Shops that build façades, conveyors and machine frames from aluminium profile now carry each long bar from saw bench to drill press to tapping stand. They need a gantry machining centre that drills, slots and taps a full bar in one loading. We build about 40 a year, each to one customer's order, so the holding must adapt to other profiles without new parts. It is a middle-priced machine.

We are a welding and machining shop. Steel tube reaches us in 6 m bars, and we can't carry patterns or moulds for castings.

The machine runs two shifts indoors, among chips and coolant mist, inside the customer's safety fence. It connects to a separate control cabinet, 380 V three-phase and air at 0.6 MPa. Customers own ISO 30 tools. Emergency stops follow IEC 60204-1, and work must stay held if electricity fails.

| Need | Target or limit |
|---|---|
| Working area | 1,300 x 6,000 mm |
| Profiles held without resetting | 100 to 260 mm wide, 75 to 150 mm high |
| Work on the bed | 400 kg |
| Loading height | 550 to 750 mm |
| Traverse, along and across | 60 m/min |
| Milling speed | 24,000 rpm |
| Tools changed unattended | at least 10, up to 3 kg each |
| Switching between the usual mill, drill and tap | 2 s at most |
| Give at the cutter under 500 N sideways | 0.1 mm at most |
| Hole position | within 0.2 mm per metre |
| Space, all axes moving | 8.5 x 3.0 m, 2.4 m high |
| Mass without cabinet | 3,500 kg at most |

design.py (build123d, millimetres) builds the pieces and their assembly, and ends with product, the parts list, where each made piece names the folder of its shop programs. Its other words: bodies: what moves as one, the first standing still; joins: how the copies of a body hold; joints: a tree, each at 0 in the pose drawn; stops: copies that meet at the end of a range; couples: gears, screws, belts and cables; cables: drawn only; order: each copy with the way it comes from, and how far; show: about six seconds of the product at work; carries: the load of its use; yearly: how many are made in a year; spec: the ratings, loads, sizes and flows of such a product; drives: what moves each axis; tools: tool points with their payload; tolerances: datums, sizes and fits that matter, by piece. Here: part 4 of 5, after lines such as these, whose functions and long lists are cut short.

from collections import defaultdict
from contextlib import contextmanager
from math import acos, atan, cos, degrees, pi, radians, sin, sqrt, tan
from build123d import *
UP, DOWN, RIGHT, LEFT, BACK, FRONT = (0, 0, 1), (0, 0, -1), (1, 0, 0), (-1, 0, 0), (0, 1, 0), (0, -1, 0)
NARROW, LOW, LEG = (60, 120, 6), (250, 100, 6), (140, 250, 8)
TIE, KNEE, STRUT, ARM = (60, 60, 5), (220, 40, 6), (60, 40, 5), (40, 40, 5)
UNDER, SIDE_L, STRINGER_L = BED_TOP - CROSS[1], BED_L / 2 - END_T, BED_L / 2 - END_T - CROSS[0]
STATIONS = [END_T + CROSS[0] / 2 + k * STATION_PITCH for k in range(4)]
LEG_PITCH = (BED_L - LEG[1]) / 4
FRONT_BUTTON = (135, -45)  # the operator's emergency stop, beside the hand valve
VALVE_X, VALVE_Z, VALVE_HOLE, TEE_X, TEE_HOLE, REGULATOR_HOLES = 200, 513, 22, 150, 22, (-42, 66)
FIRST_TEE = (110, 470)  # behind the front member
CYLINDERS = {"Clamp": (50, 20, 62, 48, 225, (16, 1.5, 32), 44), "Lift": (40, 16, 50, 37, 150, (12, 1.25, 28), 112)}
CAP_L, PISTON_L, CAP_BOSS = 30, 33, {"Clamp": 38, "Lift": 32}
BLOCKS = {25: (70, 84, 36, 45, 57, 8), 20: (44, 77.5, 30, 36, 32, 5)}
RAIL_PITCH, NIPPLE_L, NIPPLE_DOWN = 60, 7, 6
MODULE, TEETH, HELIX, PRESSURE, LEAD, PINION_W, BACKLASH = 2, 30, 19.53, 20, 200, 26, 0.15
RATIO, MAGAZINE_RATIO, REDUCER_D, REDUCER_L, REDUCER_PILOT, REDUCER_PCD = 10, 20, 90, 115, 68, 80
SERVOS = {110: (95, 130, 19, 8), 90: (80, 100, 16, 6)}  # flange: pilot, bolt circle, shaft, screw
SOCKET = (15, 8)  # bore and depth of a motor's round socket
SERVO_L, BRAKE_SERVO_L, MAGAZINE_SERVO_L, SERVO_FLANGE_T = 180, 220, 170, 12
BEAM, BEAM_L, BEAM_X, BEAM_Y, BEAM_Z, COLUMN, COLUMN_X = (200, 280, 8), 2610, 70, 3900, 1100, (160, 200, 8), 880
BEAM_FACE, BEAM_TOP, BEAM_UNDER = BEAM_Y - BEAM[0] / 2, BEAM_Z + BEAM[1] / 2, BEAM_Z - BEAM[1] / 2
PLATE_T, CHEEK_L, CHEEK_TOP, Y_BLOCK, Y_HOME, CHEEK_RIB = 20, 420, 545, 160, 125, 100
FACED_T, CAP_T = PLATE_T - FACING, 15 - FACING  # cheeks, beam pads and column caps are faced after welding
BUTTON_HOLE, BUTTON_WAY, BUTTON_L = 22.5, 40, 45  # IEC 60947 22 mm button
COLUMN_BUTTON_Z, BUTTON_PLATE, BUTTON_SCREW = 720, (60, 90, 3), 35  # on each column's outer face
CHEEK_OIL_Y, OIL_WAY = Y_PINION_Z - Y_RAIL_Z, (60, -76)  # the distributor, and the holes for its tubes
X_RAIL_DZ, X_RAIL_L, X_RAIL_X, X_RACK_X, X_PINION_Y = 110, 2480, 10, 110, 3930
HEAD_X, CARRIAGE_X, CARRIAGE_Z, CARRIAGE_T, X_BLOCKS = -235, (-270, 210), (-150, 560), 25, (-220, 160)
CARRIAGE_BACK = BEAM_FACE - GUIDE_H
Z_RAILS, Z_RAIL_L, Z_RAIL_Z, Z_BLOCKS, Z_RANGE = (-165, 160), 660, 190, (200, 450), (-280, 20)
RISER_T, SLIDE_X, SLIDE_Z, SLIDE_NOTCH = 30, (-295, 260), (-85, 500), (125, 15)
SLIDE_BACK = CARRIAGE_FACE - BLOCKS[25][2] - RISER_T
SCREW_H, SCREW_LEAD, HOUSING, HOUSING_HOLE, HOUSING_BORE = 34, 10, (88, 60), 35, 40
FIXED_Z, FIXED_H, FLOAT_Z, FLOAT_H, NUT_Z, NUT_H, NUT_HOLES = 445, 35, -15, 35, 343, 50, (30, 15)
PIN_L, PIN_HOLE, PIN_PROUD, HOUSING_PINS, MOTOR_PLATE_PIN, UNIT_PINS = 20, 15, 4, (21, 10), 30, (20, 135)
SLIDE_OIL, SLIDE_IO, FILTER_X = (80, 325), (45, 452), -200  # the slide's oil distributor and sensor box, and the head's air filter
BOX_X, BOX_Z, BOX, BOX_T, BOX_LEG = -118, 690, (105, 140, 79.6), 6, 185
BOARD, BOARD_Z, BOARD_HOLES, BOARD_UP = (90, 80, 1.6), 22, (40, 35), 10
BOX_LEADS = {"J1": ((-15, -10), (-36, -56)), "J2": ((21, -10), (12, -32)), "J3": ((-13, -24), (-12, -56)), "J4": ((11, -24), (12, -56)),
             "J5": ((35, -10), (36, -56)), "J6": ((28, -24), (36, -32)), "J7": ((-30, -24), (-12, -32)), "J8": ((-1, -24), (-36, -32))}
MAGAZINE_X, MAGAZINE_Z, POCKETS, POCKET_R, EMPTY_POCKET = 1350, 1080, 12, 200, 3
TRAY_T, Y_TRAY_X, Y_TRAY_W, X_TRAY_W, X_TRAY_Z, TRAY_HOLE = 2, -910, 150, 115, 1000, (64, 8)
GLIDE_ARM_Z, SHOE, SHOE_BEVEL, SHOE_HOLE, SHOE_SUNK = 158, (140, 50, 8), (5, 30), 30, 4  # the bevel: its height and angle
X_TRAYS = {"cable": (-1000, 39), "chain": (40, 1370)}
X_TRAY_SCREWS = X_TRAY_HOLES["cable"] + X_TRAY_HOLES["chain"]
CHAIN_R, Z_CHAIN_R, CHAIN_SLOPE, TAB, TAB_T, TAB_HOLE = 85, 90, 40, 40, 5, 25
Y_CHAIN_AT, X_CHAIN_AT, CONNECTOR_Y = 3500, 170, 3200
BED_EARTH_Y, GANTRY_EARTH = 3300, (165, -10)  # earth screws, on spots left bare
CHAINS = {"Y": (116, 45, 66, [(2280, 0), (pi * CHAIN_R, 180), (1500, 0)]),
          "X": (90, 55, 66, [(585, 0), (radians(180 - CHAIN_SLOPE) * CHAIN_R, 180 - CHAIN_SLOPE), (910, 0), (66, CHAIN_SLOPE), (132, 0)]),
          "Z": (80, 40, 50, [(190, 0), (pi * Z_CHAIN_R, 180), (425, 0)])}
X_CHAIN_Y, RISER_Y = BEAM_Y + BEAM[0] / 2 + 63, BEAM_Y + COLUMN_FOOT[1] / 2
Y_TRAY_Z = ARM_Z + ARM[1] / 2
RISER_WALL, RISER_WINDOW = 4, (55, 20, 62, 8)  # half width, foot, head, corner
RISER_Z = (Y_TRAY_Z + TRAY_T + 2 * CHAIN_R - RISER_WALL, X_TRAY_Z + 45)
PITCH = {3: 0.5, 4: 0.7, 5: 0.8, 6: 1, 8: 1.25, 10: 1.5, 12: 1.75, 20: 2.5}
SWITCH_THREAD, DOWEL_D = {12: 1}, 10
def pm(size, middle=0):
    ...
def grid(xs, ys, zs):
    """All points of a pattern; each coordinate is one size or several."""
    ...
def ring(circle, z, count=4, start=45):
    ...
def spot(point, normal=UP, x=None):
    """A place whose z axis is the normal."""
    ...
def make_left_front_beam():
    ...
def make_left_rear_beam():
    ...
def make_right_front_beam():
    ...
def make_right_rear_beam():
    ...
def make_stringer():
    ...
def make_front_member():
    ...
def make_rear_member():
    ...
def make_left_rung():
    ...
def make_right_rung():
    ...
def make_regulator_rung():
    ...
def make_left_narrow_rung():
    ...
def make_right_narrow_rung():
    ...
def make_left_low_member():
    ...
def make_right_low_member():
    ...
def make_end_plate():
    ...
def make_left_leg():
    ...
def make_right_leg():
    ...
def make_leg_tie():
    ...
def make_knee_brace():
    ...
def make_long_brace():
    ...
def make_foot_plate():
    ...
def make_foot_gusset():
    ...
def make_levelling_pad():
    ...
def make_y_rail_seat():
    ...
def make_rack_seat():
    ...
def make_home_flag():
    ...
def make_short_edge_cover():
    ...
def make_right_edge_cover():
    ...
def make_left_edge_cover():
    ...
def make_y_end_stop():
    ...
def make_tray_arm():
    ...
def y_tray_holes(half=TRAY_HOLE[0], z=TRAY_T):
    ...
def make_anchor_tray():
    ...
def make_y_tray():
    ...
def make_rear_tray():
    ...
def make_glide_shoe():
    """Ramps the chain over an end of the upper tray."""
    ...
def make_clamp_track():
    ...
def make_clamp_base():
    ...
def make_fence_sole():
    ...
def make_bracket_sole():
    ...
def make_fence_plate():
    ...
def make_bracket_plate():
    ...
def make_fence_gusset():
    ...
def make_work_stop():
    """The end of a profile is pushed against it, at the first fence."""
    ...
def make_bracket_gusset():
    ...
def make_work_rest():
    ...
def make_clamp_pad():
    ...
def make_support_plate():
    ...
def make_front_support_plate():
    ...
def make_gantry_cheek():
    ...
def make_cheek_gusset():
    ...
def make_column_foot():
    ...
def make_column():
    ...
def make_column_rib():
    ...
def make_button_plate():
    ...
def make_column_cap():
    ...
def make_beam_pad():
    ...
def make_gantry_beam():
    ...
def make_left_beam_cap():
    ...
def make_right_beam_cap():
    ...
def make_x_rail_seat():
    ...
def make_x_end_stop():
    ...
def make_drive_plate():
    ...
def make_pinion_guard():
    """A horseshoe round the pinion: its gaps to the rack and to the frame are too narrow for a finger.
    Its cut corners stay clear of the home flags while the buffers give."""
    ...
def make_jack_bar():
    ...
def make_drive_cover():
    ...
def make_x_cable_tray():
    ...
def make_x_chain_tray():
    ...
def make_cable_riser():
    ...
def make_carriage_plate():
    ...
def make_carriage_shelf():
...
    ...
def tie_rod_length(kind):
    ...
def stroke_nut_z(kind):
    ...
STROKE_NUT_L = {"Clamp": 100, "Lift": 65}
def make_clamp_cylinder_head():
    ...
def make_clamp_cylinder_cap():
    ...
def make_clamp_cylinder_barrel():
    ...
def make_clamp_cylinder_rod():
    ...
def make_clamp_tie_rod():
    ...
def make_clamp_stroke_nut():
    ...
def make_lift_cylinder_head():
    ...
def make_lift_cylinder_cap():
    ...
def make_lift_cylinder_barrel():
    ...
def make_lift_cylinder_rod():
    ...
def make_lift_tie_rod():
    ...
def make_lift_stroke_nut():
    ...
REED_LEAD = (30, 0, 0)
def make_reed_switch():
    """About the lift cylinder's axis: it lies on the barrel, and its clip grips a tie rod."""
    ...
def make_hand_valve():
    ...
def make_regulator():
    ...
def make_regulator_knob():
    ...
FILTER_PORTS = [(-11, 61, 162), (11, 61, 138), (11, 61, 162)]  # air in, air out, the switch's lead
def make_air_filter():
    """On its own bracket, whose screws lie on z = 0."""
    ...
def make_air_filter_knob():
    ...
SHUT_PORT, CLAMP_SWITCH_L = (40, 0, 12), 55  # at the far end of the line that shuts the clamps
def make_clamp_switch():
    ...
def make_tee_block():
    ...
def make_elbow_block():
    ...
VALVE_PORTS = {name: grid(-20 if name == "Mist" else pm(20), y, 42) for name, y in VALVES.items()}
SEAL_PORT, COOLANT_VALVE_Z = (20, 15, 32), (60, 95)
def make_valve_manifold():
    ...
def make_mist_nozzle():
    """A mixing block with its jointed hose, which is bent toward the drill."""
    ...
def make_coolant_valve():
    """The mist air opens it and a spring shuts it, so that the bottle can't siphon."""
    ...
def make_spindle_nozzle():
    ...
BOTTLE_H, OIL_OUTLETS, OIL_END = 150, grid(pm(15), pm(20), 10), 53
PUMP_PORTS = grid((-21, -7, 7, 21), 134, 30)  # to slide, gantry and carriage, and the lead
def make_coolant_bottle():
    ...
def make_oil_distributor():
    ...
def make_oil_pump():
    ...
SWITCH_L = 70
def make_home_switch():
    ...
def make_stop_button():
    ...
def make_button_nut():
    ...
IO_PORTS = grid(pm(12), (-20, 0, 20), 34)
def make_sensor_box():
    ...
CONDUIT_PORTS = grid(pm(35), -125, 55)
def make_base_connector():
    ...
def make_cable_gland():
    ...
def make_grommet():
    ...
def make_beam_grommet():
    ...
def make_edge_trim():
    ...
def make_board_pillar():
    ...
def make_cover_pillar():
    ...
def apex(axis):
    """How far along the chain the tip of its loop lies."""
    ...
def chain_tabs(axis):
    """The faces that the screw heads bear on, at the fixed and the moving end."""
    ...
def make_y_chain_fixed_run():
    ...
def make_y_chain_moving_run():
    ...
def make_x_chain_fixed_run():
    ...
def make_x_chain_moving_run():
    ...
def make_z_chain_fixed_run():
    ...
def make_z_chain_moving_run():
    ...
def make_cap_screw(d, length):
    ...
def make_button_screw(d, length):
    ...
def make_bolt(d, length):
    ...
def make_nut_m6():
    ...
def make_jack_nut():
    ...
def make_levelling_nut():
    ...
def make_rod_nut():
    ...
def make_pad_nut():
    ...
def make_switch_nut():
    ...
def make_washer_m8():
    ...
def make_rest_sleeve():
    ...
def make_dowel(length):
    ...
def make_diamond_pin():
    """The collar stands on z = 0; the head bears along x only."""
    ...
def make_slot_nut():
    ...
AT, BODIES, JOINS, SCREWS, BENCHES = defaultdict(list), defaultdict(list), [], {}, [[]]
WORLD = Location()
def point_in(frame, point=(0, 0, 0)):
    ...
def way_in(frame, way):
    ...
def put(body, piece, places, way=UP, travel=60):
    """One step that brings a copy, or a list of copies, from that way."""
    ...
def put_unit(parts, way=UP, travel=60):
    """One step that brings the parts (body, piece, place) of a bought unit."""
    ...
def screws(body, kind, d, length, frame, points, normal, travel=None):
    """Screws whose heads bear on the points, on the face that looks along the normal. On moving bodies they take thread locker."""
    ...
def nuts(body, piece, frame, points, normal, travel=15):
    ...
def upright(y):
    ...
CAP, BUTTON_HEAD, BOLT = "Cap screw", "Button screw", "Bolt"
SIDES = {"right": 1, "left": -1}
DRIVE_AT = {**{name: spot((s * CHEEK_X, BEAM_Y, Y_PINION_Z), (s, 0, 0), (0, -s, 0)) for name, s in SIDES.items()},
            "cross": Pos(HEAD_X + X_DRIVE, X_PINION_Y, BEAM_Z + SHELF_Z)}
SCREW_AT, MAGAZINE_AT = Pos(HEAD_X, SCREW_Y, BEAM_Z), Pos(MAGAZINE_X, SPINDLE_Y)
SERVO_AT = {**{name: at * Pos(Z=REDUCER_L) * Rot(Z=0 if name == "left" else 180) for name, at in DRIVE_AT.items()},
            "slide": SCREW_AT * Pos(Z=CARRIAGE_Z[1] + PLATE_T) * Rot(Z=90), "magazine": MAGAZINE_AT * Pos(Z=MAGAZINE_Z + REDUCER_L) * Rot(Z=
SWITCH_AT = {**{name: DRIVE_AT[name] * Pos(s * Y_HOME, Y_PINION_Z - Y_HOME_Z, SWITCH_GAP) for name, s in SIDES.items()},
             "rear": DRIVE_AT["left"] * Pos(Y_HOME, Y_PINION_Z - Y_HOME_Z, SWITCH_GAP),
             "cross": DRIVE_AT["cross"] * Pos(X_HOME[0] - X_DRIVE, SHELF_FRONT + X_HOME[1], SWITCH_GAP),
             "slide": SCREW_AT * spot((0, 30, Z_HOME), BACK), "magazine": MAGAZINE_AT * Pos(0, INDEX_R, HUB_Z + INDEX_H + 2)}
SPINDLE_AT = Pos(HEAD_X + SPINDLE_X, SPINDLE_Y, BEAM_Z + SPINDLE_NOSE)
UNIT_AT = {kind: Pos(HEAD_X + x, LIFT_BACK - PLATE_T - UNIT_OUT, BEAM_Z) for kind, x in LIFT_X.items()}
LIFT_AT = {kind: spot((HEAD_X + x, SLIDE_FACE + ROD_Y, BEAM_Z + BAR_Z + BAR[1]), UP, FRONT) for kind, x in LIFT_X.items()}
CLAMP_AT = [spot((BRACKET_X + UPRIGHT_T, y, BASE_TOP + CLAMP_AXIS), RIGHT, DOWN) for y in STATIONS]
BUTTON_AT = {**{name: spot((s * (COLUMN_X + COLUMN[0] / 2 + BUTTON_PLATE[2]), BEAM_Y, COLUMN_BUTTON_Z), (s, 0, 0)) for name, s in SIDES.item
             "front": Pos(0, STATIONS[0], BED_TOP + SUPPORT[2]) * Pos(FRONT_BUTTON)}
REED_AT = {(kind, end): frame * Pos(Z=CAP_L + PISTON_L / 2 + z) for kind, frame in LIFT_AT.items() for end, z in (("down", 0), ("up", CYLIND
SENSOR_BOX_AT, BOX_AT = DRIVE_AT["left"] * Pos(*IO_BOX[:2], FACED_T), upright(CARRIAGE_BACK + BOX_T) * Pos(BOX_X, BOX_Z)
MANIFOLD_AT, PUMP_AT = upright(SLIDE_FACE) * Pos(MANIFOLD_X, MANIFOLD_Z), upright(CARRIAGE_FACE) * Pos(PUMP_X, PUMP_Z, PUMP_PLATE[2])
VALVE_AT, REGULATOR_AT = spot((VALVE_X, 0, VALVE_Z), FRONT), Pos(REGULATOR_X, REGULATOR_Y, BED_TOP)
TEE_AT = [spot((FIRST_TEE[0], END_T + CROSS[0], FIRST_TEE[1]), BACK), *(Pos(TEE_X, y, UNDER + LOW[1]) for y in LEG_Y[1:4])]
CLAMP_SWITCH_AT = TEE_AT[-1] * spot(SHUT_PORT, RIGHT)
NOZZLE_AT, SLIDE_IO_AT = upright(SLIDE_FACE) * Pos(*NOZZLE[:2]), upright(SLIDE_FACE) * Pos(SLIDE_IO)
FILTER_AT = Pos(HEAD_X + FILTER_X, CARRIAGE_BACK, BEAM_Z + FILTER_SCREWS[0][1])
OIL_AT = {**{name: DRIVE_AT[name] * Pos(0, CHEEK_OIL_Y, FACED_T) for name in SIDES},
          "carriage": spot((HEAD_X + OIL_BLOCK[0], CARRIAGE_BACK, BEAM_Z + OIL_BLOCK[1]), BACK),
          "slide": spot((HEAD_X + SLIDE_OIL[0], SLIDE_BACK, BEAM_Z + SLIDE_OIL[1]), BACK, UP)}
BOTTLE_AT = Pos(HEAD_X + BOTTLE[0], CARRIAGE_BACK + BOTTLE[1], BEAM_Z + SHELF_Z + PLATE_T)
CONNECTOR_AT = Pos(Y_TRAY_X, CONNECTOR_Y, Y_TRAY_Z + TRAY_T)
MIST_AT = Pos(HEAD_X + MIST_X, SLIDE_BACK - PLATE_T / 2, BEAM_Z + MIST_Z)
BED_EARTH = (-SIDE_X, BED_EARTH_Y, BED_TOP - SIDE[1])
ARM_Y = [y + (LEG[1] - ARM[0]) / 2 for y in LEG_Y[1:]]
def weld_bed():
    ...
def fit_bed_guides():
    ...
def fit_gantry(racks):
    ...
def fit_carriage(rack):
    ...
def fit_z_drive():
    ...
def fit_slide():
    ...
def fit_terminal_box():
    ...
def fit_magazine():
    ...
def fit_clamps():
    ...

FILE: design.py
def fit_chains():
    for piece, y in zip(("Anchor tray", "Y tray", "Rear tray"), ARM_Y):
        frame = Pos(Y_TRAY_X, y, Y_TRAY_Z)
        put("frame", piece, frame, travel=[(0, 0, 5), (-200, 0, 0)])
        screws("frame", BUTTON_HEAD, 5, 10, frame, y_tray_holes(), UP)
    put("frame", "Base connector", CONNECTOR_AT)
    screws("frame", BUTTON_HEAD, 6, 16, CONNECTOR_AT, grid(0, pm(115), 3), UP, 120)
    nuts("frame", "Nut M6", CONNECTOR_AT, grid(0, pm(115), -TRAY_T), DOWN)
    screws("frame", BUTTON_HEAD, 6, 12, WORLD, [BED_EARTH], DOWN)
    tray = Pos(0, BEAM_Y + BEAM[0] / 2, X_TRAY_Z)
    for kind in X_TRAYS:
        put("gantry", f"X {kind} tray", tray * Rot(Z=-90), BACK)
    screws("gantry", BUTTON_HEAD, 6, 16, tray, grid(X_TRAY_SCREWS, TRAY_T, 75), BACK)
    riser = spot((Y_TRAY_X, RISER_Y, RISER_Z[0]), BACK, LEFT)
    put("gantry", "Cable riser", riser, BACK)
    put("gantry", "Edge trim", riser, BACK, 15)
    screws("gantry", BUTTON_HEAD, 8, 16, WORLD, grid(pm(40, Y_TRAY_X), RISER_Y + RISER_WALL, CHEEK_TOP + PLATE_T / 2), BACK)
    screws("gantry", BUTTON_HEAD, 6, 12, WORLD, grid(pm(55, Y_TRAY_X), RISER_Y + RISER_WALL, X_TRAY_Z + 30), BACK)
    nuts("gantry", "Nut M6", WORLD, grid(pm(55, Y_TRAY_X), RISER_Y - TRAY_T, X_TRAY_Z + 30), FRONT)
    for axis, bodies, sheets in (("Y", ("frame", "gantry"), (TRAY_T, RISER_WALL)), ("X", ("gantry", "carriage"), (TRAY_T, 0)), ("Z", ("carriage", "slide"), (0, 0))):
        put_unit([(body, f"{axis} chain {run} run", CHAIN_AT[axis]) for body, run in zip(bodies, ("fixed", "moving"))], travel=[(0, 0, 5), (0, 200, 0), (0, 0, 60)] if axis == "Y" else 60)
        for body, sheet, tab in zip(bodies, sheets, chain_tabs(axis)):
            screws(body, BUTTON_HEAD, 6, 16, CHAIN_AT[axis] * tab, grid(0, pm(TAB_HOLE), 0), UP)
            if sheet:
                nuts(body, "Nut M6", CHAIN_AT[axis] * tab, grid(0, pm(TAB_HOLE), -TAB_T - sheet), DOWN)
    glide = Pos(Y_TRAY_X, ARM_Y[0], GLIDE_ARM_Z + ARM[1] / 2)
    put("frame", "Y tray", glide)
    put("frame", "Glide shoe", [glide * Pos(0, y, TRAY_T) for y in (TRAY_HOLE[1], LEG_PITCH - TRAY_HOLE[1])])
    screws("frame", BUTTON_HEAD, 5, 12, glide, y_tray_holes(SHOE_HOLE, TRAY_T + SHOE[2] - SHOE_SUNK), UP)


weld_bed()
y_racks = fit_bed_guides()
fit_clamps()
fit_carriage(fit_gantry(y_racks))
fit_z_drive()
fit_slide()
fit_terminal_box()
fit_magazine()
fit_chains()


def via(body, point, way, frame=WORLD):
    return [body, point_in(frame, point), way_in(frame, way)]


def lane(axis, across, out, fixed, moving):
    """A cable's way through a chain."""
    run = CHAINS[axis][3]
    ends = [sum(length for length, _ in run[:k + 1]) for k in range(len(run))]
    places = [(fixed, Pos(-TAB - 15)), (fixed, along(run, ends[0])), *((moving, along(run, s)) for s in (apex(axis), *ends[1:-1])), (moving, along(run, ends[-1]) * Pos(TAB + 15))]
    return [via(body, (0, out, across), RIGHT, CHAIN_AT[axis] * place) for body, place in places]


def from_base(across, out):
    return [via("frame", (CONNECTOR_Y + 100 - Y_CHAIN_AT, out, across), RIGHT, CHAIN_AT["Y"]), *lane("Y", across, out, "frame", "gantry")]


def to_carriage(k):
    """Lane k of nine: through the Y chain, up the riser and through the X chain."""
    across, in_x = 11 * (k - 4), lane("X", 7 * (k - 4), 7 * (-1) ** k, "gantry", "carriage")
    x, (_, y, z) = Y_TRAY_X + across, in_x[0][1]
    return [*from_base(across, -7), via("gantry", (x, RISER_Y + 50, 345), UP), via("gantry", (x, RISER_Y + 50, RISER_Z[1]), UP),
            via("gantry", (x + 120, RISER_Y - 5, 1160 - 6 * k), (0.8, -0.6, 0)), via("gantry", (-480, y, z), RIGHT), *in_x]


def to_slide(k, across):
    in_z = lane("Z", across, 0, "carriage", "slide")
    x, y, _ = in_z[0][1]
    return [*to_carriage(k), via("carriage", (-260 - across, 3930, 1700), FRONT), via("carriage", (-200, y, 1665 - across), RIGHT), via("carriage", (x, y, 1755), UP), *in_z]


def to_left_cover(k):
    """Lane k of ten: through the Y chain and the riser's window."""
    return [*from_base(10 * k - 45, 8), via("gantry", (Y_TRAY_X + 10 * k - 45, RISER_Y - 5, 280), FRONT)]


def in_column(k):
    return [*ring(28, 0, 7), (0, 0)][k][:2]


def up_left_column(k):
    dx, dy = in_column(k)
    return [via("gantry", (dx - COLUMN_X, BEAM_Y + dy, z), UP) for z in (CHEEK_TOP, BEAM_UNDER + 20)] + [via("gantry", (130 - COLUMN_X, BEAM_Y + dy, BEAM_Z - dx), RIGHT)]


def down_right_column(k):
    dx, dy = in_column(k)
    return [via("gantry", (COLUMN_X - 130, BEAM_Y + dy, BEAM_Z - dx), RIGHT)] + [via("gantry", (COLUMN_X - dx, BEAM_Y + dy, z), DOWN) for z in (BEAM_UNDER + 20, CHEEK_TOP)]


def under_left_column(k):
    return [*to_left_cover(k), via("gantry", (10 * k - 950, 4045, 380), UP), via("gantry", (10 * k - 945, 3970, 475), FRONT)]


def into_beam(k):
    return [*under_left_column(k), *up_left_column(k)]


def out_of_beam(k):
    (dy, dz, _), end = ring(14, 0, 3)[k], BEAM_X + BEAM_L / 2
    return [via("gantry", (x, BEAM_Y + dy, BEAM_Z + dz), RIGHT) for x in (end - 60, end + 10)] + [via("gantry", (end + 45, BEAM_Y - 50, BEAM_Z + 10 + dz), (0, -0.9, 0.4))]


def plug(body, mouth, way, frame):
    return via(body, Vector(mouth) + Vector(way) * SOCKET[1], way, frame)


def servo_plug(body, name, socket, flange=110, length=SERVO_L):
    return plug(body, servo_sockets(flange, length)[socket], LEFT, SERVO_AT[name])


def switch_plug(body, name):
    return via(body, (0, 0, SWITCH_L), DOWN, SWITCH_AT[name])


def from_sensor_box(k):
    return [via("gantry", IO_PORTS[k], UP, SENSOR_BOX_AT), via("gantry", (-900 - 8 * k, 3800, 465), BACK)]


def into_box(reference):
    """In through its gland, and in an arch over to its plug on the board."""
    (x, y), gland = BOX_LEADS[reference]
    start, end = Vector(*gland, 30), Vector(x, BOARD_Z + y, 30)
    crown = (start + end) / 2 + Vector(UP) * (end - start).length / 2
    way = [((*gland, -30), UP), (start, UP), (crown, (end - start).normalized()), (end, DOWN), ((x, end.Y, BOX_T + BOARD_UP + BOARD[2]), DOWN)]
    return [via("carriage", point, heading, BOX_AT) for point, heading in way]


def up_the_mast(across, out):
    in_z = lane("Z", across, out, "carriage", "slide")
    return [via("carriage", (-230, 3850 + out, 1700), RIGHT), *in_z]


def backward(points):
    return [[body, point, [-v for v in way]] for body, point, way in points[::-1]]


def air_port(body, kind, frame, rear):
    x, y, z = cylinder_port(kind)
    return via(body, (x, y, cylinder_length(kind) - z if rear else z), LEFT, frame)


def cable(name, d, colour, *through):
    return {"name": name, "d": d, "finish": f"{colour} rubber", "through": list(through)}


def servo_cables():
    for k, (kind, d, colour) in enumerate((("power", 9, "black"), ("encoder", 7, "dark grey"))):
        right = servo_plug("gantry", "right", k)
        yield cable(f"left Y {kind}", d, colour, *to_left_cover(7 + k), via("gantry", (-980, 4060, 335 + 15 * k), LEFT), servo_plug("gantry", "left", k))
        yield cable(f"right Y {kind}", d, colour, *into_beam(k), *down_right_column(k), via("gantry", (right[1][0] - 40, 3990, 485), BACK), via("gantry", (right[1][0], 4040, 435), DOWN), right)
        yield cable(f"magazine {kind}", d, colour, *into_beam(2 + k), *out_of_beam(k), servo_plug("gantry", "magazine", k, 90, MAGAZINE_SERVO_L))
        yield cable(f"X {kind}", d, colour, *to_carriage(1 + 6 * k), via("carriage", (-230, 4040 - 30 * k, 1660), DOWN), servo_plug("carriage", "cross", k))
        yield cable(f"Z {kind}", d, colour, *to_carriage(2 + 6 * k), via("carriage", (HEAD_X, 3930, 1840 + 30 * k), FRONT), servo_plug("carriage", "slide", k, length=BRAKE_SERVO_L))


def head_cables():
    on = "slide"
    yield cable("spindle power", 12, "white", *to_slide(0, 26), via(on, (-89, 3580, 1512), FRONT), via(on, (-112, 3500, 1500), (0, -0.9, -0.4)), via(on, (-60, 3455, 1430), DOWN), via(on, (-95, 3465, 1290), DOWN),
                plug(on, SPINDLE_SOCKET, DOWN, SPINDLE_AT))
    loops = ([via(on, (-230, 3420, 1530), LEFT), via(on, (-400, 3410, 1480), (-0.7, 0, -0.7))],  # slack for the lifts' stroke
             [via(on, (-150, 3410, 1510), (-0.6, -0.8, 0)), via(on, (-260, 3390, 1460), (-0.6, 0, -0.8))])
    for k, (kind, colour) in enumerate((("Drill", "white"), ("Tapper", "#c0392b"))):
        lift = f"{kind.lower()} lift"
        yield cable(f"{kind.lower()} power", 9, colour, *to_slide(3 + k, 13 * k), via(on, (13 * k - 125, 3560, 1505), (-0.4, -0.9, 0)), *loops[k],
                    via(lift, UNIT_SOCKET, DOWN, UNIT_AT[kind] * Pos(Z=80)), plug(lift, UNIT_SOCKET, DOWN, UNIT_AT[kind]))
    yield cable("head air supply", 8, "#c0392b", *to_carriage(5), via("carriage", (-446, 3920, 1787), FRONT), via("carriage", FILTER_PORTS[0], FRONT, FILTER_AT))
    yield cable("head air switch", 5, "black", *backward(into_box("J8")), via("carriage", (-390, 3815, 1760), BACK), via("carriage", (-407, 3836, 1773), (-0.8, 0, 0.6)), via("carriage", FILTER_PORTS[2], FRONT, FILTER_AT))
    filtered = [via("carriage", FILTER_PORTS[1], BACK, FILTER_AT), via("carriage", (-380, 3865, 1720), RIGHT), *up_the_mast(-13, 0)]
    for k, (name, colour, start) in enumerate((("head air", "#c0392b", filtered), ("valves", "black", [*backward(into_box("J2")), *up_the_mast(-26, 0)]))):
        yield cable(name, 8 - 2 * k, colour, *start, via(on, (-150 - 13 * k, 3580, 1512), (-0.6, -0.8, 0)), via(on, (-270, 3540 - 10 * k, 1570), LEFT), via(on, (18 - 36 * k, 40, 32), DOWN, MANIFOLD_AT))
    yield cable("head signals", 9, "grey", *to_carriage(6), via("carriage", (-389, 3900, 1740), FRONT), *into_box("J1"))
    yield cable("X home", 5, "black", *backward(into_box("J3")), via("carriage", (-420, 3840, 1600), DOWN), switch_plug("carriage", "cross"))
    yield cable("Z home", 5, "black", *backward(into_box("J4")), via("carriage", (-290, 3840, 1620), DOWN), switch_plug("carriage", "slide"))
    yield cable("oil pump", 5, "black", *backward(into_box("J5")), via("carriage", (-240, 3790, 1630), RIGHT), via("carriage", (-40, 3770, 1560), (0.7, 0, -0.7)), via("carriage", PUMP_PORTS[3], FRONT, PUMP_AT))
    yield cable("spindle switches and fan", 6, "black", *backward(into_box("J6")), *up_the_mast(-26, 8), via(on, (-130, 3580, 1520), (0.4, -0.9, 0.2)), via(on, SPINDLE_PORTS[0], DOWN, SPINDLE_AT))
    yield cable("lift switches", 6, "black", *backward(into_box("J7")), *up_the_mast(-13, 9), via(on, (-145, 3580, 1520), (-0.5, -0.8, 0.3)), via(on, (-170, 3565, 1550), UP), via(on, IO_PORTS[5], DOWN, SLIDE_IO_AT))
    for k, ((kind, end), frame) in enumerate(REED_AT.items()):
        start, port = via(on, REED_LEAD, RIGHT, frame), via(on, IO_PORTS[(0, 1, 3, 2)[k]], DOWN, SLIDE_IO_AT)
        (x0, _, z0), (x1, _, z1) = start[1], port[1]
        yield cable(f"{kind.lower()} {end} switch", 3, "black", start, via(on, ((x0 + x1) / 2, 3530 - 4 * k, (z0 + z1) / 2), Vector(x1 - x0, 0, z1 - z0).normalized()), port)


def head_hoses():
    """Each double-acting cylinder takes the two ports of its own valve."""
    on, valve = "slide", lambda name, port=0: via("slide", VALVE_PORTS[name][port], UP, MANIFOLD_AT)
    for (kind, frame), side in zip(LIFT_AT.items(), (-1, 1)):
        for rear, stroke in enumerate(("up", "down")):
            yield cable(f"{kind.lower()} {stroke} air", 6, "black" if side < 0 else "#c0392b", valve(kind, rear),
                        via(on, (frame.position.X - 35 * side, 3510, 1712 if rear else 1600), (0.8 * side, 0, 0.6) if rear else DOWN), air_port(on, "Lift", frame, rear))
    for port, name in enumerate(("tool return air", "tool release air")):
        yield cable(name, 6, "white", valve("Tool", port), via(on, (-220, 3535 - 10 * port, 1590 + 10 * port), RIGHT), via(on, SPINDLE_PORTS[1 + port], DOWN, SPINDLE_AT))
    yield cable("spindle seal air", 6, "white", via(on, SEAL_PORT, UP, MANIFOLD_AT), via(on, (-280, 3520, 1560), (0.9, -0.3, 0.3)), via(on, (-100, 3510, 1600), RIGHT), via(on, SPINDLE_PORTS[3], DOWN, SPINDLE_AT))
    yield cable("mist air", 6, "#b9c4d8", valve("Mist"), via(on, (-470, 3545, 1570), (-0.8, 0, -0.6)), via(on, (-541, 3600, 1400), DOWN), via(on, (-11, -14, COOLANT_VALVE_Z[1]), DOWN, MIST_AT))
    yield cable("coolant", 4, "white", via("carriage", (0, 0, BOTTLE_H), UP, BOTTLE_AT), *up_the_mast(-26, -8), via(on, (-175, 3570, 1520), (-0.6, -0.8, 0)), via(on, (-270, 3520, 1570), LEFT),
                via(on, (-470, 3535, 1570), (-0.8, 0, -0.6)), via(on, (-547, 3612, 1400), DOWN), via(on, (-11, 3, COOLANT_VALVE_Z[1]), DOWN, MIST_AT))
    yield cable("spindle mist", 6, "black", via(on, (-11, 4, 0), DOWN, MIST_AT), via(on, (-541, 3670, 1075), DOWN), *(via(on, (x, 3675, 1040), RIGHT) for x in (-490, -210)),
                via(on, (-160, 3700, 1055), (0.7, 0, 0.7)), *(via(on, (0, 0, z), UP, NOZZLE_AT) for z in (-PLATE_T - 5, 0)))


def oil_tubes():
    """The pump feeds the blocks of all three axes and the ball nut. The lift blocks are greased at their nipples, the open racks by brush."""
    tube_of, block_end = lambda name, *through: cable(name, 4, "white", *through), BLOCKS[25][1] / 2 + NIPPLE_L
    on, pump = "carriage", lambda k: via("carriage", PUMP_PORTS[k], BACK, PUMP_AT)
    inlet, onward = lambda body, name: via(body, (OIL_END, 0, 10), LEFT, OIL_AT[name]), lambda body, name: via(body, (-OIL_END, 0, 10), LEFT, OIL_AT[name])
    yield tube_of("carriage oil feed", pump(2), via(on, (37, 3730, 1490), BACK), *(via(on, (60, 3758, z), DOWN) for z in (1330, 1200)), inlet(on, on))
    for k, outlet in enumerate(OIL_OUTLETS):
        side, down = (1 if v > 0 else -1 for v in outlet[:2])
        yield tube_of(f"X oil line {k + 1}", via(on, outlet, (0, down, 0), OIL_AT[on]),
                      via(on, (HEAD_X + X_BLOCKS[side > 0] - side * block_end, CARRIAGE_BACK + NIPPLE_DOWN, BEAM_Z - down * X_RAIL_DZ), (side, 0, 0)))
    yield tube_of("slide oil feed", pump(0), via(on, (5, 3720, 1600), (0, 0.5, 0.9)), via(on, (-60, 3790, 1700), (-0.7, 0, 0.7)), *lane("Z", 13, -9, on, "slide"),
                  via("slide", (-135, 3600, 1515), LEFT), via("slide", (-160, 3598, 1570), UP), via("slide", (-162, 3650, 1625), BACK), via("slide", (-158, 3672, 1580), DOWN), inlet("slide", "slide"))
    on, in_x, x = "gantry", lane("X", 0, -16, "gantry", "carriage"), Y_TRAY_X + 45
    yield tube_of("gantry oil feed", pump(1), via("carriage", (20, 3720, 1600), (0, 0.5, 0.9)), via("carriage", (-20, 3860, 1800), (-0.5, 0.8, 0.2)), via("carriage", (-200, 3990, 1805), BACK), *backward(in_x),
                  via(on, (-480, *in_x[0][1][1:]), LEFT), via(on, (x + 120, RISER_Y - 5, 1100), (-0.8, 0.6, 0)), *(via(on, (x, RISER_Y + 35, z), DOWN) for z in (RISER_Z[1], 335)),
                  via(on, (x, RISER_Y - 5, 298), FRONT), via(on, (-880, 4060, 390), UP), via(on, (-835, 4000, 432), FRONT), via(on, (-828, 3978, 475), UP), inlet(on, "left"))
    yield tube_of("right oil feed", onward(on, "left"), via(on, (-850, 3825, 500), LEFT), via(on, (-878, 3860, 505), BACK), *up_left_column(7), *down_right_column(7),
                  via(on, (878, 3860, 505), FRONT), via(on, (850, 3825, 500), LEFT), inlet(on, "right"))
    for name in SIDES:
        for k, (way, outlet) in enumerate(zip((-1, 1), OIL_OUTLETS[1::2])):
            frame, (x, y) = DRIVE_AT[name], OIL_WAY
            yield tube_of(f"{name} Y oil line {k + 1}", via(on, outlet, BACK, OIL_AT[name]), via(on, (way * (x - 20), y + 4, FACED_T + 17), (way, 0, 0), frame),
                          *(via(on, (way * x, y, z), DOWN, frame) for z in (FACED_T - 2, 0)), via(on, (way * (x + 18), y - 8, -20), (0.8 * way, -0.6, 0), frame),
                          via(on, (way * (x + 32), y - 24, -10), (0.4 * way, -0.8, 0.4), frame), via(on, (way * (Y_BLOCK - block_end), CHEEK_OIL_Y, -NIPPLE_DOWN), (way, 0, 0), frame))
    on, frame, (x, z) = "slide", upright(SLIDE_BACK), SLIDE_OIL
    for k, outlet in enumerate(OIL_OUTLETS):
        up, side = (1 if v > 0 else -1 for v in outlet[:2])
        way = [(x + 38, z + 15 * up, -26)] if side > 0 else [(30, z - 6 + 4 * up, -5), (-50, z - 6 + 4 * up, -5), (-120, z + 15 * up, -RISER_T - NIPPLE_DOWN)]
        yield tube_of(f"Z oil line {k + 1}", via(on, outlet, (0, side, 0), OIL_AT[on]), *(via(on, p, (0.5, 0, -0.9) if side > 0 else LEFT, frame) for p in way),
                      via(on, (Z_RAILS[side > 0] - side * 20, z + 25 * up, -RISER_T - NIPPLE_DOWN), (0.8 * side, 0.6 * up, 0), frame),
                      via(on, (Z_RAILS[side > 0], Z_BLOCKS[up > 0] - up * block_end, -RISER_T - NIPPLE_DOWN), (0, up, 0), frame))
    yield tube_of("ball nut oil line", onward(on, on), via(on, (x - 8, z - 72, -25), (-0.5, 0, -0.9), frame), *(via(on, (x - 20, h, -42), BACK, frame) for h in (z - 50, z + 50)),
                  via(on, (29, 11, NUT_Z + NUT_H + 6), LEFT, SCREW_AT))


def gantry_cables():
    on = "gantry"
    yield cable("gantry signals", 9, "grey", *to_left_cover(6), via(on, (-930, 3800, 325), FRONT), via(on, IO_PORTS[5], DOWN, SENSOR_BOX_AT))
    yield cable("rear Y limit", 4, "black", *from_sensor_box(4), via(on, (-890, 3970, 445), BACK), via(on, (-875, 4020, 385), DOWN), switch_plug(on, "rear"))
    yield cable("left Y home", 4, "black", *from_sensor_box(3), via(on, (-900, 3830, 400), DOWN), switch_plug(on, "left"))
    yield cable("right Y home", 4, "black", *from_sensor_box(1), *up_left_column(5), *down_right_column(5), via(on, (910, 3810, 460), (0, -0.7, -0.7)), switch_plug(on, "right"))
    yield cable("magazine home", 4, "black", *from_sensor_box(0), *up_left_column(6), *out_of_beam(2), via(on, (MAGAZINE_X + 30, 3715, 1140), (-0.6, -0.8, 0)), switch_plug(on, "magazine"))


def stop_cables():
    """Each button has four cores of its own from the base connector, two for each channel."""
    on, button = "gantry", lambda body, name: via(body, (0, 0, -BUTTON_L), UP, BUTTON_AT[name])
    yield cable("left stop button", 6, "yellow", *under_left_column(5), *(via(on, (-COLUMN_X, BEAM_Y + 32, z), UP) for z in (CHEEK_TOP, COLUMN_BUTTON_Z - 60)), button(on, "left"))
    yield cable("right stop button", 6, "yellow", *into_beam(4), *down_right_column(4)[:2], via(on, (COLUMN_X, BEAM_Y - 28, COLUMN_BUTTON_Z + 60), DOWN), button(on, "right"))
    on, low = "frame", UNDER - 25
    yield cable("front stop button", 6, "yellow", via(on, (68, -30, 60), RIGHT, CONNECTOR_AT), via(on, (-500, 3135, 250), RIGHT), *(via(on, (215, y, low), FRONT) for y in (2700, 420)),
                via(on, (FRONT_BUTTON[0], 190, low - 45), FRONT), via(on, (FRONT_BUTTON[0], STATIONS[0], UNDER), UP), button(on, "front"))


def clamp_hoses():
    on, low, drop = "frame", UNDER - 25, -LOW[1] - 25
    yield cable("clamp supply", 6, "black", via(on, (68, 0, 60), RIGHT, CONNECTOR_AT), via(on, (-500, 3150, 250), RIGHT), via(on, (230, 2700, low), FRONT), via(on, (230, 420, low), FRONT),
                via(on, (270, 340, 430), UP), via(on, (285, 410, 640), (0, 0.6, 0.8)), via(on, (-43, 0, 132), RIGHT, REGULATOR_AT))
    yield cable("supply pressure switch", 5, "black", via(on, (68, 30, 60), RIGHT, CONNECTOR_AT), via(on, (-500, 3165, 250), RIGHT), *(via(on, (245, y, low), FRONT) for y in (2700, 420)),
                via(on, (285, 340, 430), UP), via(on, (300, 415, 615), (0, 0.7, 0.7)), via(on, (-43, 0, 105), RIGHT, REGULATOR_AT))
    yield cable("clamps shut switch", 5, "black", via(on, (68, 50, 45), RIGHT, CONNECTOR_AT), via(on, (-500, 3250, 250), RIGHT), via(on, (60, 3270, low), RIGHT), via(on, (210, 3420, low), BACK),
                via(on, (150, -260, drop), BACK, TEE_AT[-1]), via(on, (150, -195, -55), UP, TEE_AT[-1]), via(on, (150, -90, 12), BACK, TEE_AT[-1]), via(on, (0, 0, CLAMP_SWITCH_L), DOWN, CLAMP_SWITCH_AT))
    yield cable("hand valve supply", 10, "#f0654a", via(on, (41, -36, 30), FRONT, REGULATOR_AT), via(on, (520, 300, 520), FRONT), via(on, (525, 165, 592), (-0.4, -0.9, 0.2)), via(on, (400, 0, 590), (-0.8, -0.5, -0.3)), via(on, (38, 0, 13), LEFT, VALVE_AT))
    for rear, colour in enumerate(("#3f7fb5", "black")):
        dx = 18 * rear - 9
        line = [via(on, (-38, 20 * rear - 10, 13), LEFT, VALVE_AT), via(on, (95 + dx, -18, 565), (-0.3, 0, 0.95)), via(on, (80 + dx, 60, 610), BACK), via(on, (FIRST_TEE[0] + dx, 182, 555), DOWN)]
        for k, (tee, y) in enumerate(zip(TEE_AT, STATIONS)):
            if k:
                line += [via(on, (dx, -260, drop), BACK, tee), via(on, (dx, -195, -55), UP, tee), via(on, (dx, -125, 12), BACK, tee)]
            yield cable(f"clamp line {k + 1}.{rear + 1}", 8, colour, *line, via(on, (dx, -29, 12), BACK, tee))
            toward = 1 if k else -1
            rise = [] if k else [via(on, (90 + 40 * rear, 265, 545), UP)]
            last = via(on, (145, y - 60 * toward, 620), (0, toward, 0)) if rear else via(on, (-100, y, 634), LEFT)
            yield cable(f"clamp {k + 1} air {rear + 1}", 8, colour, via(on, (dx, 0, 39), UP, tee), *rise, via(on, (60 + 70 * rear, y - 130 * toward, 625), (0.5 * rear - 0.5, 0.85 * toward, 0.1)),
                        last, air_port(on, "Clamp", CLAMP_AT[k], rear))
            onward = [via(on, (dx, 125, 12), BACK, tee), via(on, (dx, 180, -55), DOWN, tee), via(on, (dx, 250, drop), BACK, tee)]
            line = [via(on, (dx, 29, 12), BACK, tee), *(onward if k else [via(on, (FIRST_TEE[0] + dx, 240, 390), BACK), via(on, (TEE_X + dx, 410, low), BACK)])]


def supply_leads():
    """From the base connector to the earth screws, and along the floor toward the cabinet."""
    on, d, away = "frame", 50, (-0.8, -0.6, 0)
    yield cable("bed earth", 6, "#9acd32", via(on, (68, 70, 70), RIGHT, CONNECTOR_AT), via(on, (0, 0, -1.2), UP, Pos(BED_EARTH)))
    yield cable("gantry earth", 6, "#9acd32", *to_left_cover(9), via("gantry", (-866, 4075, 345), UP), via("gantry", (*GANTRY_EARTH, FACED_T + 1.2), DOWN, DRIVE_AT["left"]))
    for name, port, s in zip(("signal", "power"), CONDUIT_PORTS, (-1, 1)):
        yield cable(f"{name} conduit", d, "black", via(on, port, FRONT, CONNECTOR_AT), *(via(on, (port[0], y, d / 2 + 4), FRONT, CONNECTOR_AT) for y in (-500, -1320)),
                    via(on, (27 * s - 790, 1300, d / 2), (0.3, -0.95, 0)), via(on, (27 * s - 690, 700, d / 2), FRONT),
                    *(via(on, (x + 16 * s, y - 21 * s, d / 2), away) for x, y in ((-866, 331), (-1206, 76))))


def copies(name, piece):
    return [place * piece for place in AT[name]]


if __name__ == "__main__":
    assembly = Compound(children=[
        *copies("Stringer", make_stringer()),  # Stringer

        *copies("Front member", make_front_member()),  # Front member
        *copies("Rear member", make_rear_member()),  # Rear member
        *copies("Right rung", make_right_rung()),  # Right rung
        *copies("Regulator rung", make_regulator_rung()),  # Regulator rung
        *copies("Right low member", make_right_low_member()),  # Right low member
        *copies("Right narrow rung", make_right_narrow_rung()),  # Right narrow rung
        *copies("Right front beam", make_right_front_beam()),  # Right front beam
        *copies("Right rear beam", make_right_rear_beam()),  # Right rear beam
        *copies("Left rung", make_left_rung()),  # Left rung
        *copies("Left low member", make_left_low_member()),  # Left low member
        *copies("Left narrow rung", make_left_narrow_rung()),  # Left narrow rung
        *copies("Left front beam", make_left_front_beam()),  # Left front beam
        *copies("Left rear beam", make_left_rear_beam()),  # Left rear beam
        *copies("End plate", make_end_plate()),  # End plate
        *copies("Left leg", make_left_leg()),  # Left leg
        *copies("Right leg", make_right_leg()),  # Right leg
        *copies("Leg tie", make_leg_tie()),  # Leg tie
        *copies("Knee brace", make_knee_brace()),  # Knee brace
        *copies("Long brace", make_long_brace()),  # Long brace
        *copies("Foot plate", make_foot_plate()),  # Foot plate
        *copies("Foot gusset", make_foot_gusset()),  # Foot gusset
        *copies("Tray arm", make_tray_arm()),  # Tray arm
        *copies("Y rail seat", make_y_rail_seat()),  # Y rail seat
        *copies("Rack seat", make_rack_seat()),  # Rack seat
        *copies("Home flag", make_home_flag()),  # Home flag
        *copies("Levelling pad", make_levelling_pad()),  # Levelling pad
        *copies("Levelling nut", make_levelling_nut()),  # Levelling nut
        *copies("Bolt M20x70", make_bolt(20, 70)),  # Bolt M20x70
        *copies("Y rail", make_y_rail()),  # Y rail
        *copies("Short Y rail", make_short_y_rail()),  # Short Y rail
        *copies("Cap screw M6x20", make_cap_screw(6, 20)),  # Cap screw M6x20
        *copies("Y rack", make_y_rack()),  # Y rack
        *copies("Cap screw M6x25", make_cap_screw(6, 25)),  # Cap screw M6x25
        *copies("Guide block", make_guide_block()),  # Guide block
        *copies("Short edge cover", make_short_edge_cover()),  # Short edge cover
        *copies("Button screw M5x10", make_button_screw(5, 10)),  # Button screw M5x10
        *copies("Right edge cover", make_right_edge_cover()),  # Right edge cover
        *copies("Left edge cover", make_left_edge_cover()),  # Left edge cover
        *copies("Clamp track", make_clamp_track()),  # Clamp track
        *copies("Cap screw M6x12", make_cap_screw(6, 12)),  # Cap screw M6x12
        *copies("Slot nut", make_slot_nut()),  # Slot nut
        *copies("Clamp base", make_clamp_base()),  # Clamp base
        *copies("Cap screw M8x16", make_cap_screw(8, 16)),  # Cap screw M8x16
        *copies("Fence sole", make_fence_sole()),  # Fence sole
        *copies("Fence plate", make_fence_plate()),  # Fence plate
        *copies("Fence gusset", make_fence_gusset()),  # Fence gusset
        *copies("Work stop", make_work_stop()),  # Work stop
        *copies("Bracket sole", make_bracket_sole()),  # Bracket sole
        *copies("Bracket plate", make_bracket_plate()),  # Bracket plate
        *copies("Bracket gusset", make_bracket_gusset()),  # Bracket gusset
        *copies("Work rest", make_work_rest()),  # Work rest
        *copies("Rest sleeve", make_rest_sleeve()),  # Rest sleeve
        *copies("Cap screw M8x25", make_cap_screw(8, 25)),  # Cap screw M8x25
        *copies("Clamp cylinder barrel", make_clamp_cylinder_barrel()),  # Clamp cylinder barrel
        *copies("Clamp cylinder head", make_clamp_cylinder_head()),  # Clamp cylinder head
        *copies("Clamp cylinder cap", make_clamp_cylinder_cap()),  # Clamp cylinder cap
        *copies("Clamp cylinder rod", make_clamp_cylinder_rod()),  # Clamp cylinder rod
        *copies("Clamp stroke nut", make_clamp_stroke_nut()),  # Clamp stroke nut
        *copies("Clamp tie rod", make_clamp_tie_rod()),  # Clamp tie rod
        *copies("Pad nut", make_pad_nut()),  # Pad nut
        *copies("Clamp pad", make_clamp_pad()),  # Clamp pad
        *copies("Support plate", make_support_plate()),  # Support plate
        *copies("Front support plate", make_front_support_plate()),  # Front support plate
        *copies("Hand valve", make_hand_valve()),  # Hand valve
        *copies("Cap screw M4x30", make_cap_screw(4, 30)),  # Cap screw M4x30
        *copies("Regulator", make_regulator()),  # Regulator
        *copies("Regulator knob", make_regulator_knob()),  # Regulator knob
        *copies("Tee block", make_tee_block()),  # Tee block
        *copies("Elbow block", make_elbow_block()),  # Elbow block
        *copies("Clamp switch", make_clamp_switch()),  # Clamp switch
        *copies("Gantry cheek", make_gantry_cheek()),  # Gantry cheek
        *copies("Column foot", make_column_foot()),  # Column foot
        *copies("Cheek gusset", make_cheek_gusset()),  # Cheek gusset
        *copies("Column", make_column()),  # Column
        *copies("Column rib", make_column_rib()),  # Column rib
        *copies("Column cap", make_column_cap()),  # Column cap
        *copies("Cap screw M8x35", make_cap_screw(8, 35)),  # Cap screw M8x35
        *copies("Gantry beam", make_gantry_beam()),  # Gantry beam
        *copies("Left beam cap", make_left_beam_cap()),  # Left beam cap
        *copies("Right beam cap", make_right_beam_cap()),  # Right beam cap
        *copies("Beam pad", make_beam_pad()),  # Beam pad
        *copies("X rail seat", make_x_rail_seat()),  # X rail seat
        *copies("Beam grommet", make_beam_grommet()),  # Beam grommet
        *copies("Dowel", make_dowel(30)),  # Dowel
        *copies("Short dowel", make_dowel(PIN_L)),  # Short dowel
        *copies("Diamond pin", make_diamond_pin()),  # Diamond pin
        *copies("Bolt M12x30", make_bolt(12, 30)),  # Bolt M12x30
        *copies("Grommet", make_grommet()),  # Grommet
        *copies("Sensor box", make_sensor_box()),  # Sensor box
        *copies("Button screw M6x12", make_button_screw(6, 12)),  # Button screw M6x12
        *copies("Drive plate", make_drive_plate()),  # Drive plate
        *copies("Reducer case", make_reducer_case()),  # Reducer case
        *copies("Reducer output", make_reducer_output()),  # Reducer output
        *copies("Reducer input", make_reducer_input()),  # Reducer input
        *copies("Servo case", make_servo_case()),  # Servo case
        *copies("Servo rotor", make_servo_rotor()),  # Servo rotor
        *copies("Cap screw M4x12", make_cap_screw(4, 12)),  # Cap screw M4x12
        *copies("Cap screw M6x16", make_cap_screw(6, 16)),  # Cap screw M6x16
        *copies("Pinion", make_pinion()),  # Pinion
        *copies("Pinion washer", make_pinion_washer()),  # Pinion washer
        *copies("Button screw M8x16", make_button_screw(8, 16)),  # Button screw M8x16
        *copies("Pinion guard", make_pinion_guard()),  # Pinion guard
        *copies("Cap screw M5x25", make_cap_screw(5, 25)),  # Cap screw M5x25
        *copies("Washer M8", make_washer_m8()),  # Washer M8
        *copies("Cap screw M8x30", make_cap_screw(8, 30)),  # Cap screw M8x30
        *copies("Jack bar", make_jack_bar()),  # Jack bar
        *copies("Jack nut", make_jack_nut()),  # Jack nut
        *copies("Bolt M8x25", make_bolt(8, 25)),  # Bolt M8x25
        *copies("Home switch", make_home_switch()),  # Home switch
        *copies("Switch nut", make_switch_nut()),  # Switch nut
        *copies("Drive cover", make_drive_cover()),  # Drive cover
        *copies("Button plate", make_button_plate()),  # Button plate
        *copies("Stop button", make_stop_button()),  # Stop button
        *copies("Button nut", make_button_nut()),  # Button nut
        *copies("Y end stop", make_y_end_stop()),  # Y end stop
        *copies("Button screw M8x25", make_button_screw(8, 25)),  # Button screw M8x25
        *copies("Buffer", make_buffer()),  # Buffer
        *copies("X rail", make_x_rail()),  # X rail
        *copies("X rack", make_x_rack()),  # X rack
        *copies("Carriage shelf", make_carriage_shelf()),  # Carriage shelf
        *copies("Carriage web", make_carriage_web()),  # Carriage web
        *copies("Carriage plate", make_carriage_plate()),  # Carriage plate
        *copies("Oil distributor", make_oil_distributor()),  # Oil distributor
        *copies("Cap screw M5x30", make_cap_screw(5, 30)),  # Cap screw M5x30
        *copies("Coolant bottle", make_coolant_bottle()),  # Coolant bottle
        *copies("Cap screw M5x16", make_cap_screw(5, 16)),  # Cap screw M5x16
        *copies("Mast foot", make_mast_foot()),  # Mast foot
        *copies("Mast", make_mast()),  # Mast
        *copies("Mast arm", make_mast_arm()),  # Mast arm
        *copies("X end stop", make_x_end_stop()),  # X end stop
        *copies("Cap screw M8x80", make_cap_screw(8, 80)),  # Cap screw M8x80
        *copies("Z rail", make_z_rail()),  # Z rail
        *copies("Pump plate", make_pump_plate()),  # Pump plate
        *copies("Button screw M6x16", make_button_screw(6, 16)),  # Button screw M6x16
        *copies("Oil pump", make_oil_pump()),  # Oil pump
        *copies("Air filter", make_air_filter()),  # Air filter
        *copies("Air filter knob", make_air_filter_knob()),  # Air filter knob
        *copies("Ball screw", make_ball_screw()),  # Ball screw
        *copies("Ball nut", make_ball_nut()),  # Ball nut
        *copies("Nut housing", make_nut_housing()),  # Nut housing
        *copies("Z bumper", make_z_bumper()),  # Z bumper
        *copies("Fixed bearing housing", make_fixed_bearing_housing()),  # Fixed bearing housing
        *copies("Thrust bearing inner", make_thrust_bearing_inner()),  # Thrust bearing inner
        *copies("Thrust bearing outer", make_thrust_bearing_outer()),  # Thrust bearing outer
        *copies("Screw lock nut", make_screw_lock_nut()),  # Screw lock nut
        *copies("Bearing cap", make_bearing_cap()),  # Bearing cap
        *copies("Floating bearing housing", make_floating_bearing_housing()),  # Floating bearing housing
        *copies("Foot bearing inner", make_foot_bearing_inner()),  # Foot bearing inner
        *copies("Foot bearing outer", make_foot_bearing_outer()),  # Foot bearing outer
        *copies("Cap screw M6x60", make_cap_screw(6, 60)),  # Cap screw M6x60
        *copies("Z motor plate", make_z_motor_plate()),  # Z motor plate
        *copies("Coupling", make_coupling()),  # Coupling
        *copies("Z servo case", make_z_servo_case()),  # Z servo case
        *copies("Z servo rotor", make_z_servo_rotor()),  # Z servo rotor
        *copies("Slide riser", make_slide_riser()),  # Slide riser
        *copies("Slide plate", make_slide_plate()),  # Slide plate
        *copies("Spindle plate", make_spindle_plate()),  # Spindle plate
        *copies("Spindle case", make_spindle_case()),  # Spindle case
        *copies("Spindle shaft", make_spindle_shaft()),  # Spindle shaft
        *copies("Cap screw M8x55", make_cap_screw(8, 55)),  # Cap screw M8x55
        *copies("Tool holder", make_tool_holder()),  # Tool holder
        *copies("Lift rail", make_lift_rail()),  # Lift rail
        *copies("Cap screw M5x20", make_cap_screw(5, 20)),  # Cap screw M5x20
        *copies("Lift plate", make_lift_plate()),  # Lift plate
        *copies("Lift block", make_lift_block()),  # Lift block
        *copies("Drill case", make_drill_case()),  # Drill case
        *copies("Drill cowl", make_drill_cowl()),  # Drill cowl
        *copies("Drill shaft", make_drill_shaft()),  # Drill shaft
        *copies("Tapper case", make_tapper_case()),  # Tapper case
        *copies("Tapper cowl", make_tapper_cowl()),  # Tapper cowl
        *copies("Tapper shaft", make_tapper_shaft()),  # Tapper shaft
        *copies("Rod nut", make_rod_nut()),  # Rod nut
        *copies("Cylinder bar", make_cylinder_bar()),  # Cylinder bar
        *copies("Lift cylinder barrel", make_lift_cylinder_barrel()),  # Lift cylinder barrel
        *copies("Lift cylinder head", make_lift_cylinder_head()),  # Lift cylinder head
        *copies("Lift cylinder cap", make_lift_cylinder_cap()),  # Lift cylinder cap
        *copies("Lift cylinder rod", make_lift_cylinder_rod()),  # Lift cylinder rod
        *copies("Lift stroke nut", make_lift_stroke_nut()),  # Lift stroke nut
        *copies("Lift tie rod", make_lift_tie_rod()),  # Lift tie rod
        *copies("Reed switch", make_reed_switch()),  # Reed switch
        *copies("Cap screw M6x30", make_cap_screw(6, 30)),  # Cap screw M6x30
        *copies("Valve manifold", make_valve_manifold()),  # Valve manifold
        *copies("Mist nozzle", make_mist_nozzle()),  # Mist nozzle
        *copies("Coolant valve", make_coolant_valve()),  # Coolant valve
        *copies("Spindle nozzle", make_spindle_nozzle()),  # Spindle nozzle
        *copies("Box back", make_box_back()),  # Box back
        *copies("Cable gland", make_cable_gland()),  # Cable gland
        *copies("Board pillar", make_board_pillar()),  # Board pillar
        *copies("Cover pillar", make_cover_pillar()),  # Cover pillar
        *copies("Head board", make_head_board()),  # Head board
        *copies("Box cover", make_box_cover()),  # Box cover
        *copies("Box gasket", make_box_gasket()),  # Box gasket
        *copies("Cap screw M3x8", make_cap_screw(3, 8)),  # Cap screw M3x8
        *copies("Magazine foot", make_magazine_foot()),  # Magazine foot
        *copies("Magazine arm", make_magazine_arm()),  # Magazine arm
        *copies("Magazine rib", make_magazine_rib()),  # Magazine rib
        *copies("Magazine reducer case", make_magazine_reducer_case()),  # Magazine reducer case
        *copies("Magazine reducer output", make_magazine_reducer_output()),  # Magazine reducer output
        *copies("Magazine reducer input", make_magazine_reducer_input()),  # Magazine reducer input
        *copies("Magazine servo case", make_magazine_servo_case()),  # Magazine servo case
        *copies("Magazine servo rotor", make_magazine_servo_rotor()),  # Magazine servo rotor
        *copies("Magazine shaft", make_magazine_shaft()),  # Magazine shaft
        *copies("Hub bearing inner", make_hub_bearing_inner()),  # Hub bearing inner
        *copies("Hub bearing outer", make_hub_bearing_outer()),  # Hub bearing outer
        *copies("Magazine housing", make_magazine_housing()),  # Magazine housing
        *copies("Hub lock nut", make_hub_lock_nut()),  # Hub lock nut
        *copies("Magazine disc", make_magazine_disc()),  # Magazine disc
        *copies("Tool fork", make_tool_fork()),  # Tool fork
        *copies("Index pin", make_index_pin()),  # Index pin
        *copies("Empty holder", make_empty_holder()),  # Empty holder
        *copies("Anchor tray", make_anchor_tray()),  # Anchor tray
        *copies("Y tray", make_y_tray()),  # Y tray
        *copies("Rear tray", make_rear_tray()),  # Rear tray
        *copies("Glide shoe", make_glide_shoe()),  # Glide shoe
        *copies("Button screw M5x12", make_button_screw(5, 12)),  # Button screw M5x12
        *copies("Base connector", make_base_connector()),  # Base connector
        *copies("Nut M6", make_nut_m6()),  # Nut M6
        *copies("X cable tray", make_x_cable_tray()),  # X cable tray
        *copies("X chain tray", make_x_chain_tray()),  # X chain tray
        *copies("Cable riser", make_cable_riser()),  # Cable riser
        *copies("Edge trim", make_edge_trim()),  # Edge trim
        *copies("Y chain fixed run", make_y_chain_fixed_run()),  # Y chain fixed run
        *copies("Y chain moving run", make_y_chain_moving_run()),  # Y chain moving run
        *copies("X chain fixed run", make_x_chain_fixed_run()),  # X chain fixed run
        *copies("X chain moving run", make_x_chain_moving_run()),  # X chain moving run
        *copies("Z chain fixed run", make_z_chain_fixed_run()),  # Z chain fixed run
        *copies("Z chain moving run", make_z_chain_moving_run()),  # Z chain moving run
    ])

WHITE, TEAL, DARK, GREY, BLACK = "#e4e2dc paint", "#17808a paint", "dark grey paint", "#8f9194 paint", "black paint"
STEEL, SHAFT_STEEL, SHEET, ALLOY, PROFILE, ACETAL = "mild steel S235", "steel C45", "steel DC01", "aluminium 6061-T6", "aluminium 6063-T6", "acetal (POM)"
STOP_STEEL = "structural steel S355"


def made(material, finish, names):
    return {name: {"folder": name.lower().replace(" ", "_"), "material": material, "finish": finish} for name in names.split(", ")}


def bought(name, finish, grams, *threads, **more):
    return {"bought": name, "finish": finish, "grams": grams, **({"threads": [t for group in threads for t in group]} if threads else {}), **more}


def threaded(points, normal, d, depth, pitch=None, male=False):
    return [{"male": male, "d": d, "pitch": pitch or PITCH[d], "from": p, "to": [a - depth * n for a, n in zip(p, normal)]} for p in points]


def cylinder_pieces(kind, grams):
    bore, _, _, square, stroke, (thread, pitch, length), out = CYLINDERS[kind]
    name, tail = f"air cylinder {bore} x {stroke}, through rod, adjustable stroke, magnetic piston, 6 bar", STROKE_NUT_L[kind]
    return {f"{kind} cylinder barrel": bought(name, "aluminium", grams[0]),
            f"{kind} cylinder cap": bought(name, BLACK, grams[1]),
            f"{kind} cylinder head": bought(name, BLACK, grams[1], *(threaded(grid(pm(square / 2), pm(square / 2), z), way, 6, 14) for z, way in ((0, DOWN), (CAP_L, UP)))),
            f"{kind} tie rod": bought(name, "zinc steel", round(0.22 * tie_rod_length(kind)), threaded([(0, 0, 16 - tie_rod_length(kind))], UP, 6, 16, male=True)),
            f"{kind} cylinder rod": bought(name, "chrome", grams[2], threaded([(0, 0, -out)], UP, thread, length, pitch, True), threaded([(0, 0, stroke_nut_z(kind))], DOWN, thread, tail + 28, pitch, True)),
            f"{kind} stroke nut": bought(name, "blackened steel", grams[3], threaded([(0, 0, 0)], DOWN, thread, tail + 12, pitch))}


def geared_servo_pieces(prefix, flange, reducer, servo, grams):
    piece, face = lambda words: (prefix + words).capitalize(), ring(REDUCER_PCD, 0, start=45 if flange == 110 else 0)
    return {piece("reducer case"): bought(reducer, "#3a3b3e paint", 2400, threaded(face, DOWN, 6, 15), threaded(ring(SERVOS[flange][1], REDUCER_L), UP, SERVOS[flange][3], 18)),
            piece("reducer output"): bought(reducer, "steel", 1100, threaded([(0, 0, PINION_Z - PINION_W / 2 + 0.5)] * (flange == 110), DOWN, 8, 19)),
            piece("reducer input"): bought(reducer, "steel", 300, threaded([(PINCH_X, -0.75, HUB_PINCH)], BACK, 4, 10)),
            piece("servo case"): bought(servo, BLACK, grams[0]), piece("servo rotor"): bought(servo, "steel", grams[1])}


def bearing_pieces(piece, name, grams):
    return {f"{piece} inner": bought(name, "steel", 0.35 * grams), f"{piece} outer": bought(name, "steel", 0.65 * grams)}


Z_SERVO = "AC servo motor, 110 flange, 1.5 kW, 4.8 N m, 3000 rpm, 17-bit encoder, 24 V spring brake 8 N m"
SPINDLE = "tool-changing spindle motor ISO 30, 9 kW, 380 V, 24000 rpm, air-cooled by a 24 V 12 W fan, with spring drawbar, air release, air seal, two tool switches and a thermal switch"
DRILL, TAPPER = "drilling spindle motor ER25, 6 kW, 380 V, 18000 rpm, with drill", "servo tapping motor 750 W, 3:1, with floating chuck and tap"
BALL_SCREW, REGULATOR = "ball screw 25 x 10 with flanged nut, ends machined", "air filter regulator G1/4 with pressure switch 24 V, and behind them an outlet module with check valve"
AIR_FILTER = "air filter regulator G1/4 on a bracket, 5 micron, with pressure switch 24 V"
MIXER = "mist coolant mixer with air-opened shut-off valve, jointed hose and second outlet"
ORIGIN = [(0, 0, 0)]
KEYWAY_FLANKS = [{"at": p, "place": 0.035} for p in grid(HUB_KEY[1] - 1, pm(HUB_KEY[0] / 2), HUB_H - HUB_KEY[2] / 2)]
HOUSING_DOWEL_HOLES = [{"at": p, "d": DOWEL_D, "size": "H7", "position": 0.02} for p in grid(pm(HOUSING_PINS[0]), SCREW_H - PIN_HOLE / 2, HOUSING_PINS[1])]

product = {
    "name": "Gantry machining centre 1360 for aluminium profiles",
    "yearly": 40,
    "pieces": {
        **made(STEEL, WHITE, "Stringer, Front member, Rear member, Right rung, Left rung, Regulator rung, Right low member, Left low member, Right narrow rung, Left narrow rung"),
        **made(STEEL, WHITE, "Right front beam, Right rear beam, Left front beam, Left rear beam, End plate, Left leg, Right leg, Leg tie, Knee brace, Long brace, Foot plate, Foot gusset, Tray arm"),
        **made(STEEL, WHITE, "Y rail seat, X rail seat, Rack seat, Home flag, Gantry cheek, Column foot, Cheek gusset, Column, Column rib, Column cap"),
        **made(STEEL, WHITE, "Gantry beam, Left beam cap, Right beam cap, Beam pad, X end stop, Mast foot, Mast, Mast arm, Pump plate, Box back, Cable riser"),
        **made(STEEL, GREY, "Magazine foot, Magazine arm, Magazine rib, Fence sole, Fence plate, Fence gusset, Work stop, Bracket sole, Bracket plate, Bracket gusset"),
        **made(STOP_STEEL, DARK, "Y end stop"),
        **made(STEEL, "blackened steel", "Levelling pad, Drive plate, Jack bar, Bearing cap, Index pin"),
        **made(STEEL, "zinc steel", "Support plate, Front support plate"),
        **made(SHEET, TEAL, "Short edge cover, Right edge cover, Left edge cover"),
        **made(SHEET, "#14545f paint", "Drive cover"), **made(SHEET, "yellow paint", "Button plate"),
        **made(SHEET, WHITE, "Anchor tray, Y tray, Rear tray, X cable tray, X chain tray"),
        **made("PA12", "#8f9194 plastic", "Box cover"), **made("foam", "black foam", "Box gasket"),
        **made(PROFILE, "aluminium", "Clamp track, Clamp base"),
        **made(ALLOY, "aluminium", "Carriage plate, Carriage shelf, Carriage web, Slide plate, Spindle plate, Slide riser, Lift plate, Cylinder bar, Z motor plate, Magazine disc"),
        **made(ALLOY, "#1c1c1e anodised", "Fixed bearing housing, Floating bearing housing, Magazine housing"),
        **made(ACETAL, "#a9a5a2 plastic", "Work rest"), **made(ACETAL, "black plastic", "Clamp pad, Pinion guard, Glide shoe"), **made(ACETAL, "white plastic", "Tool fork"),
        **made("FR4", "green", "Head board"),
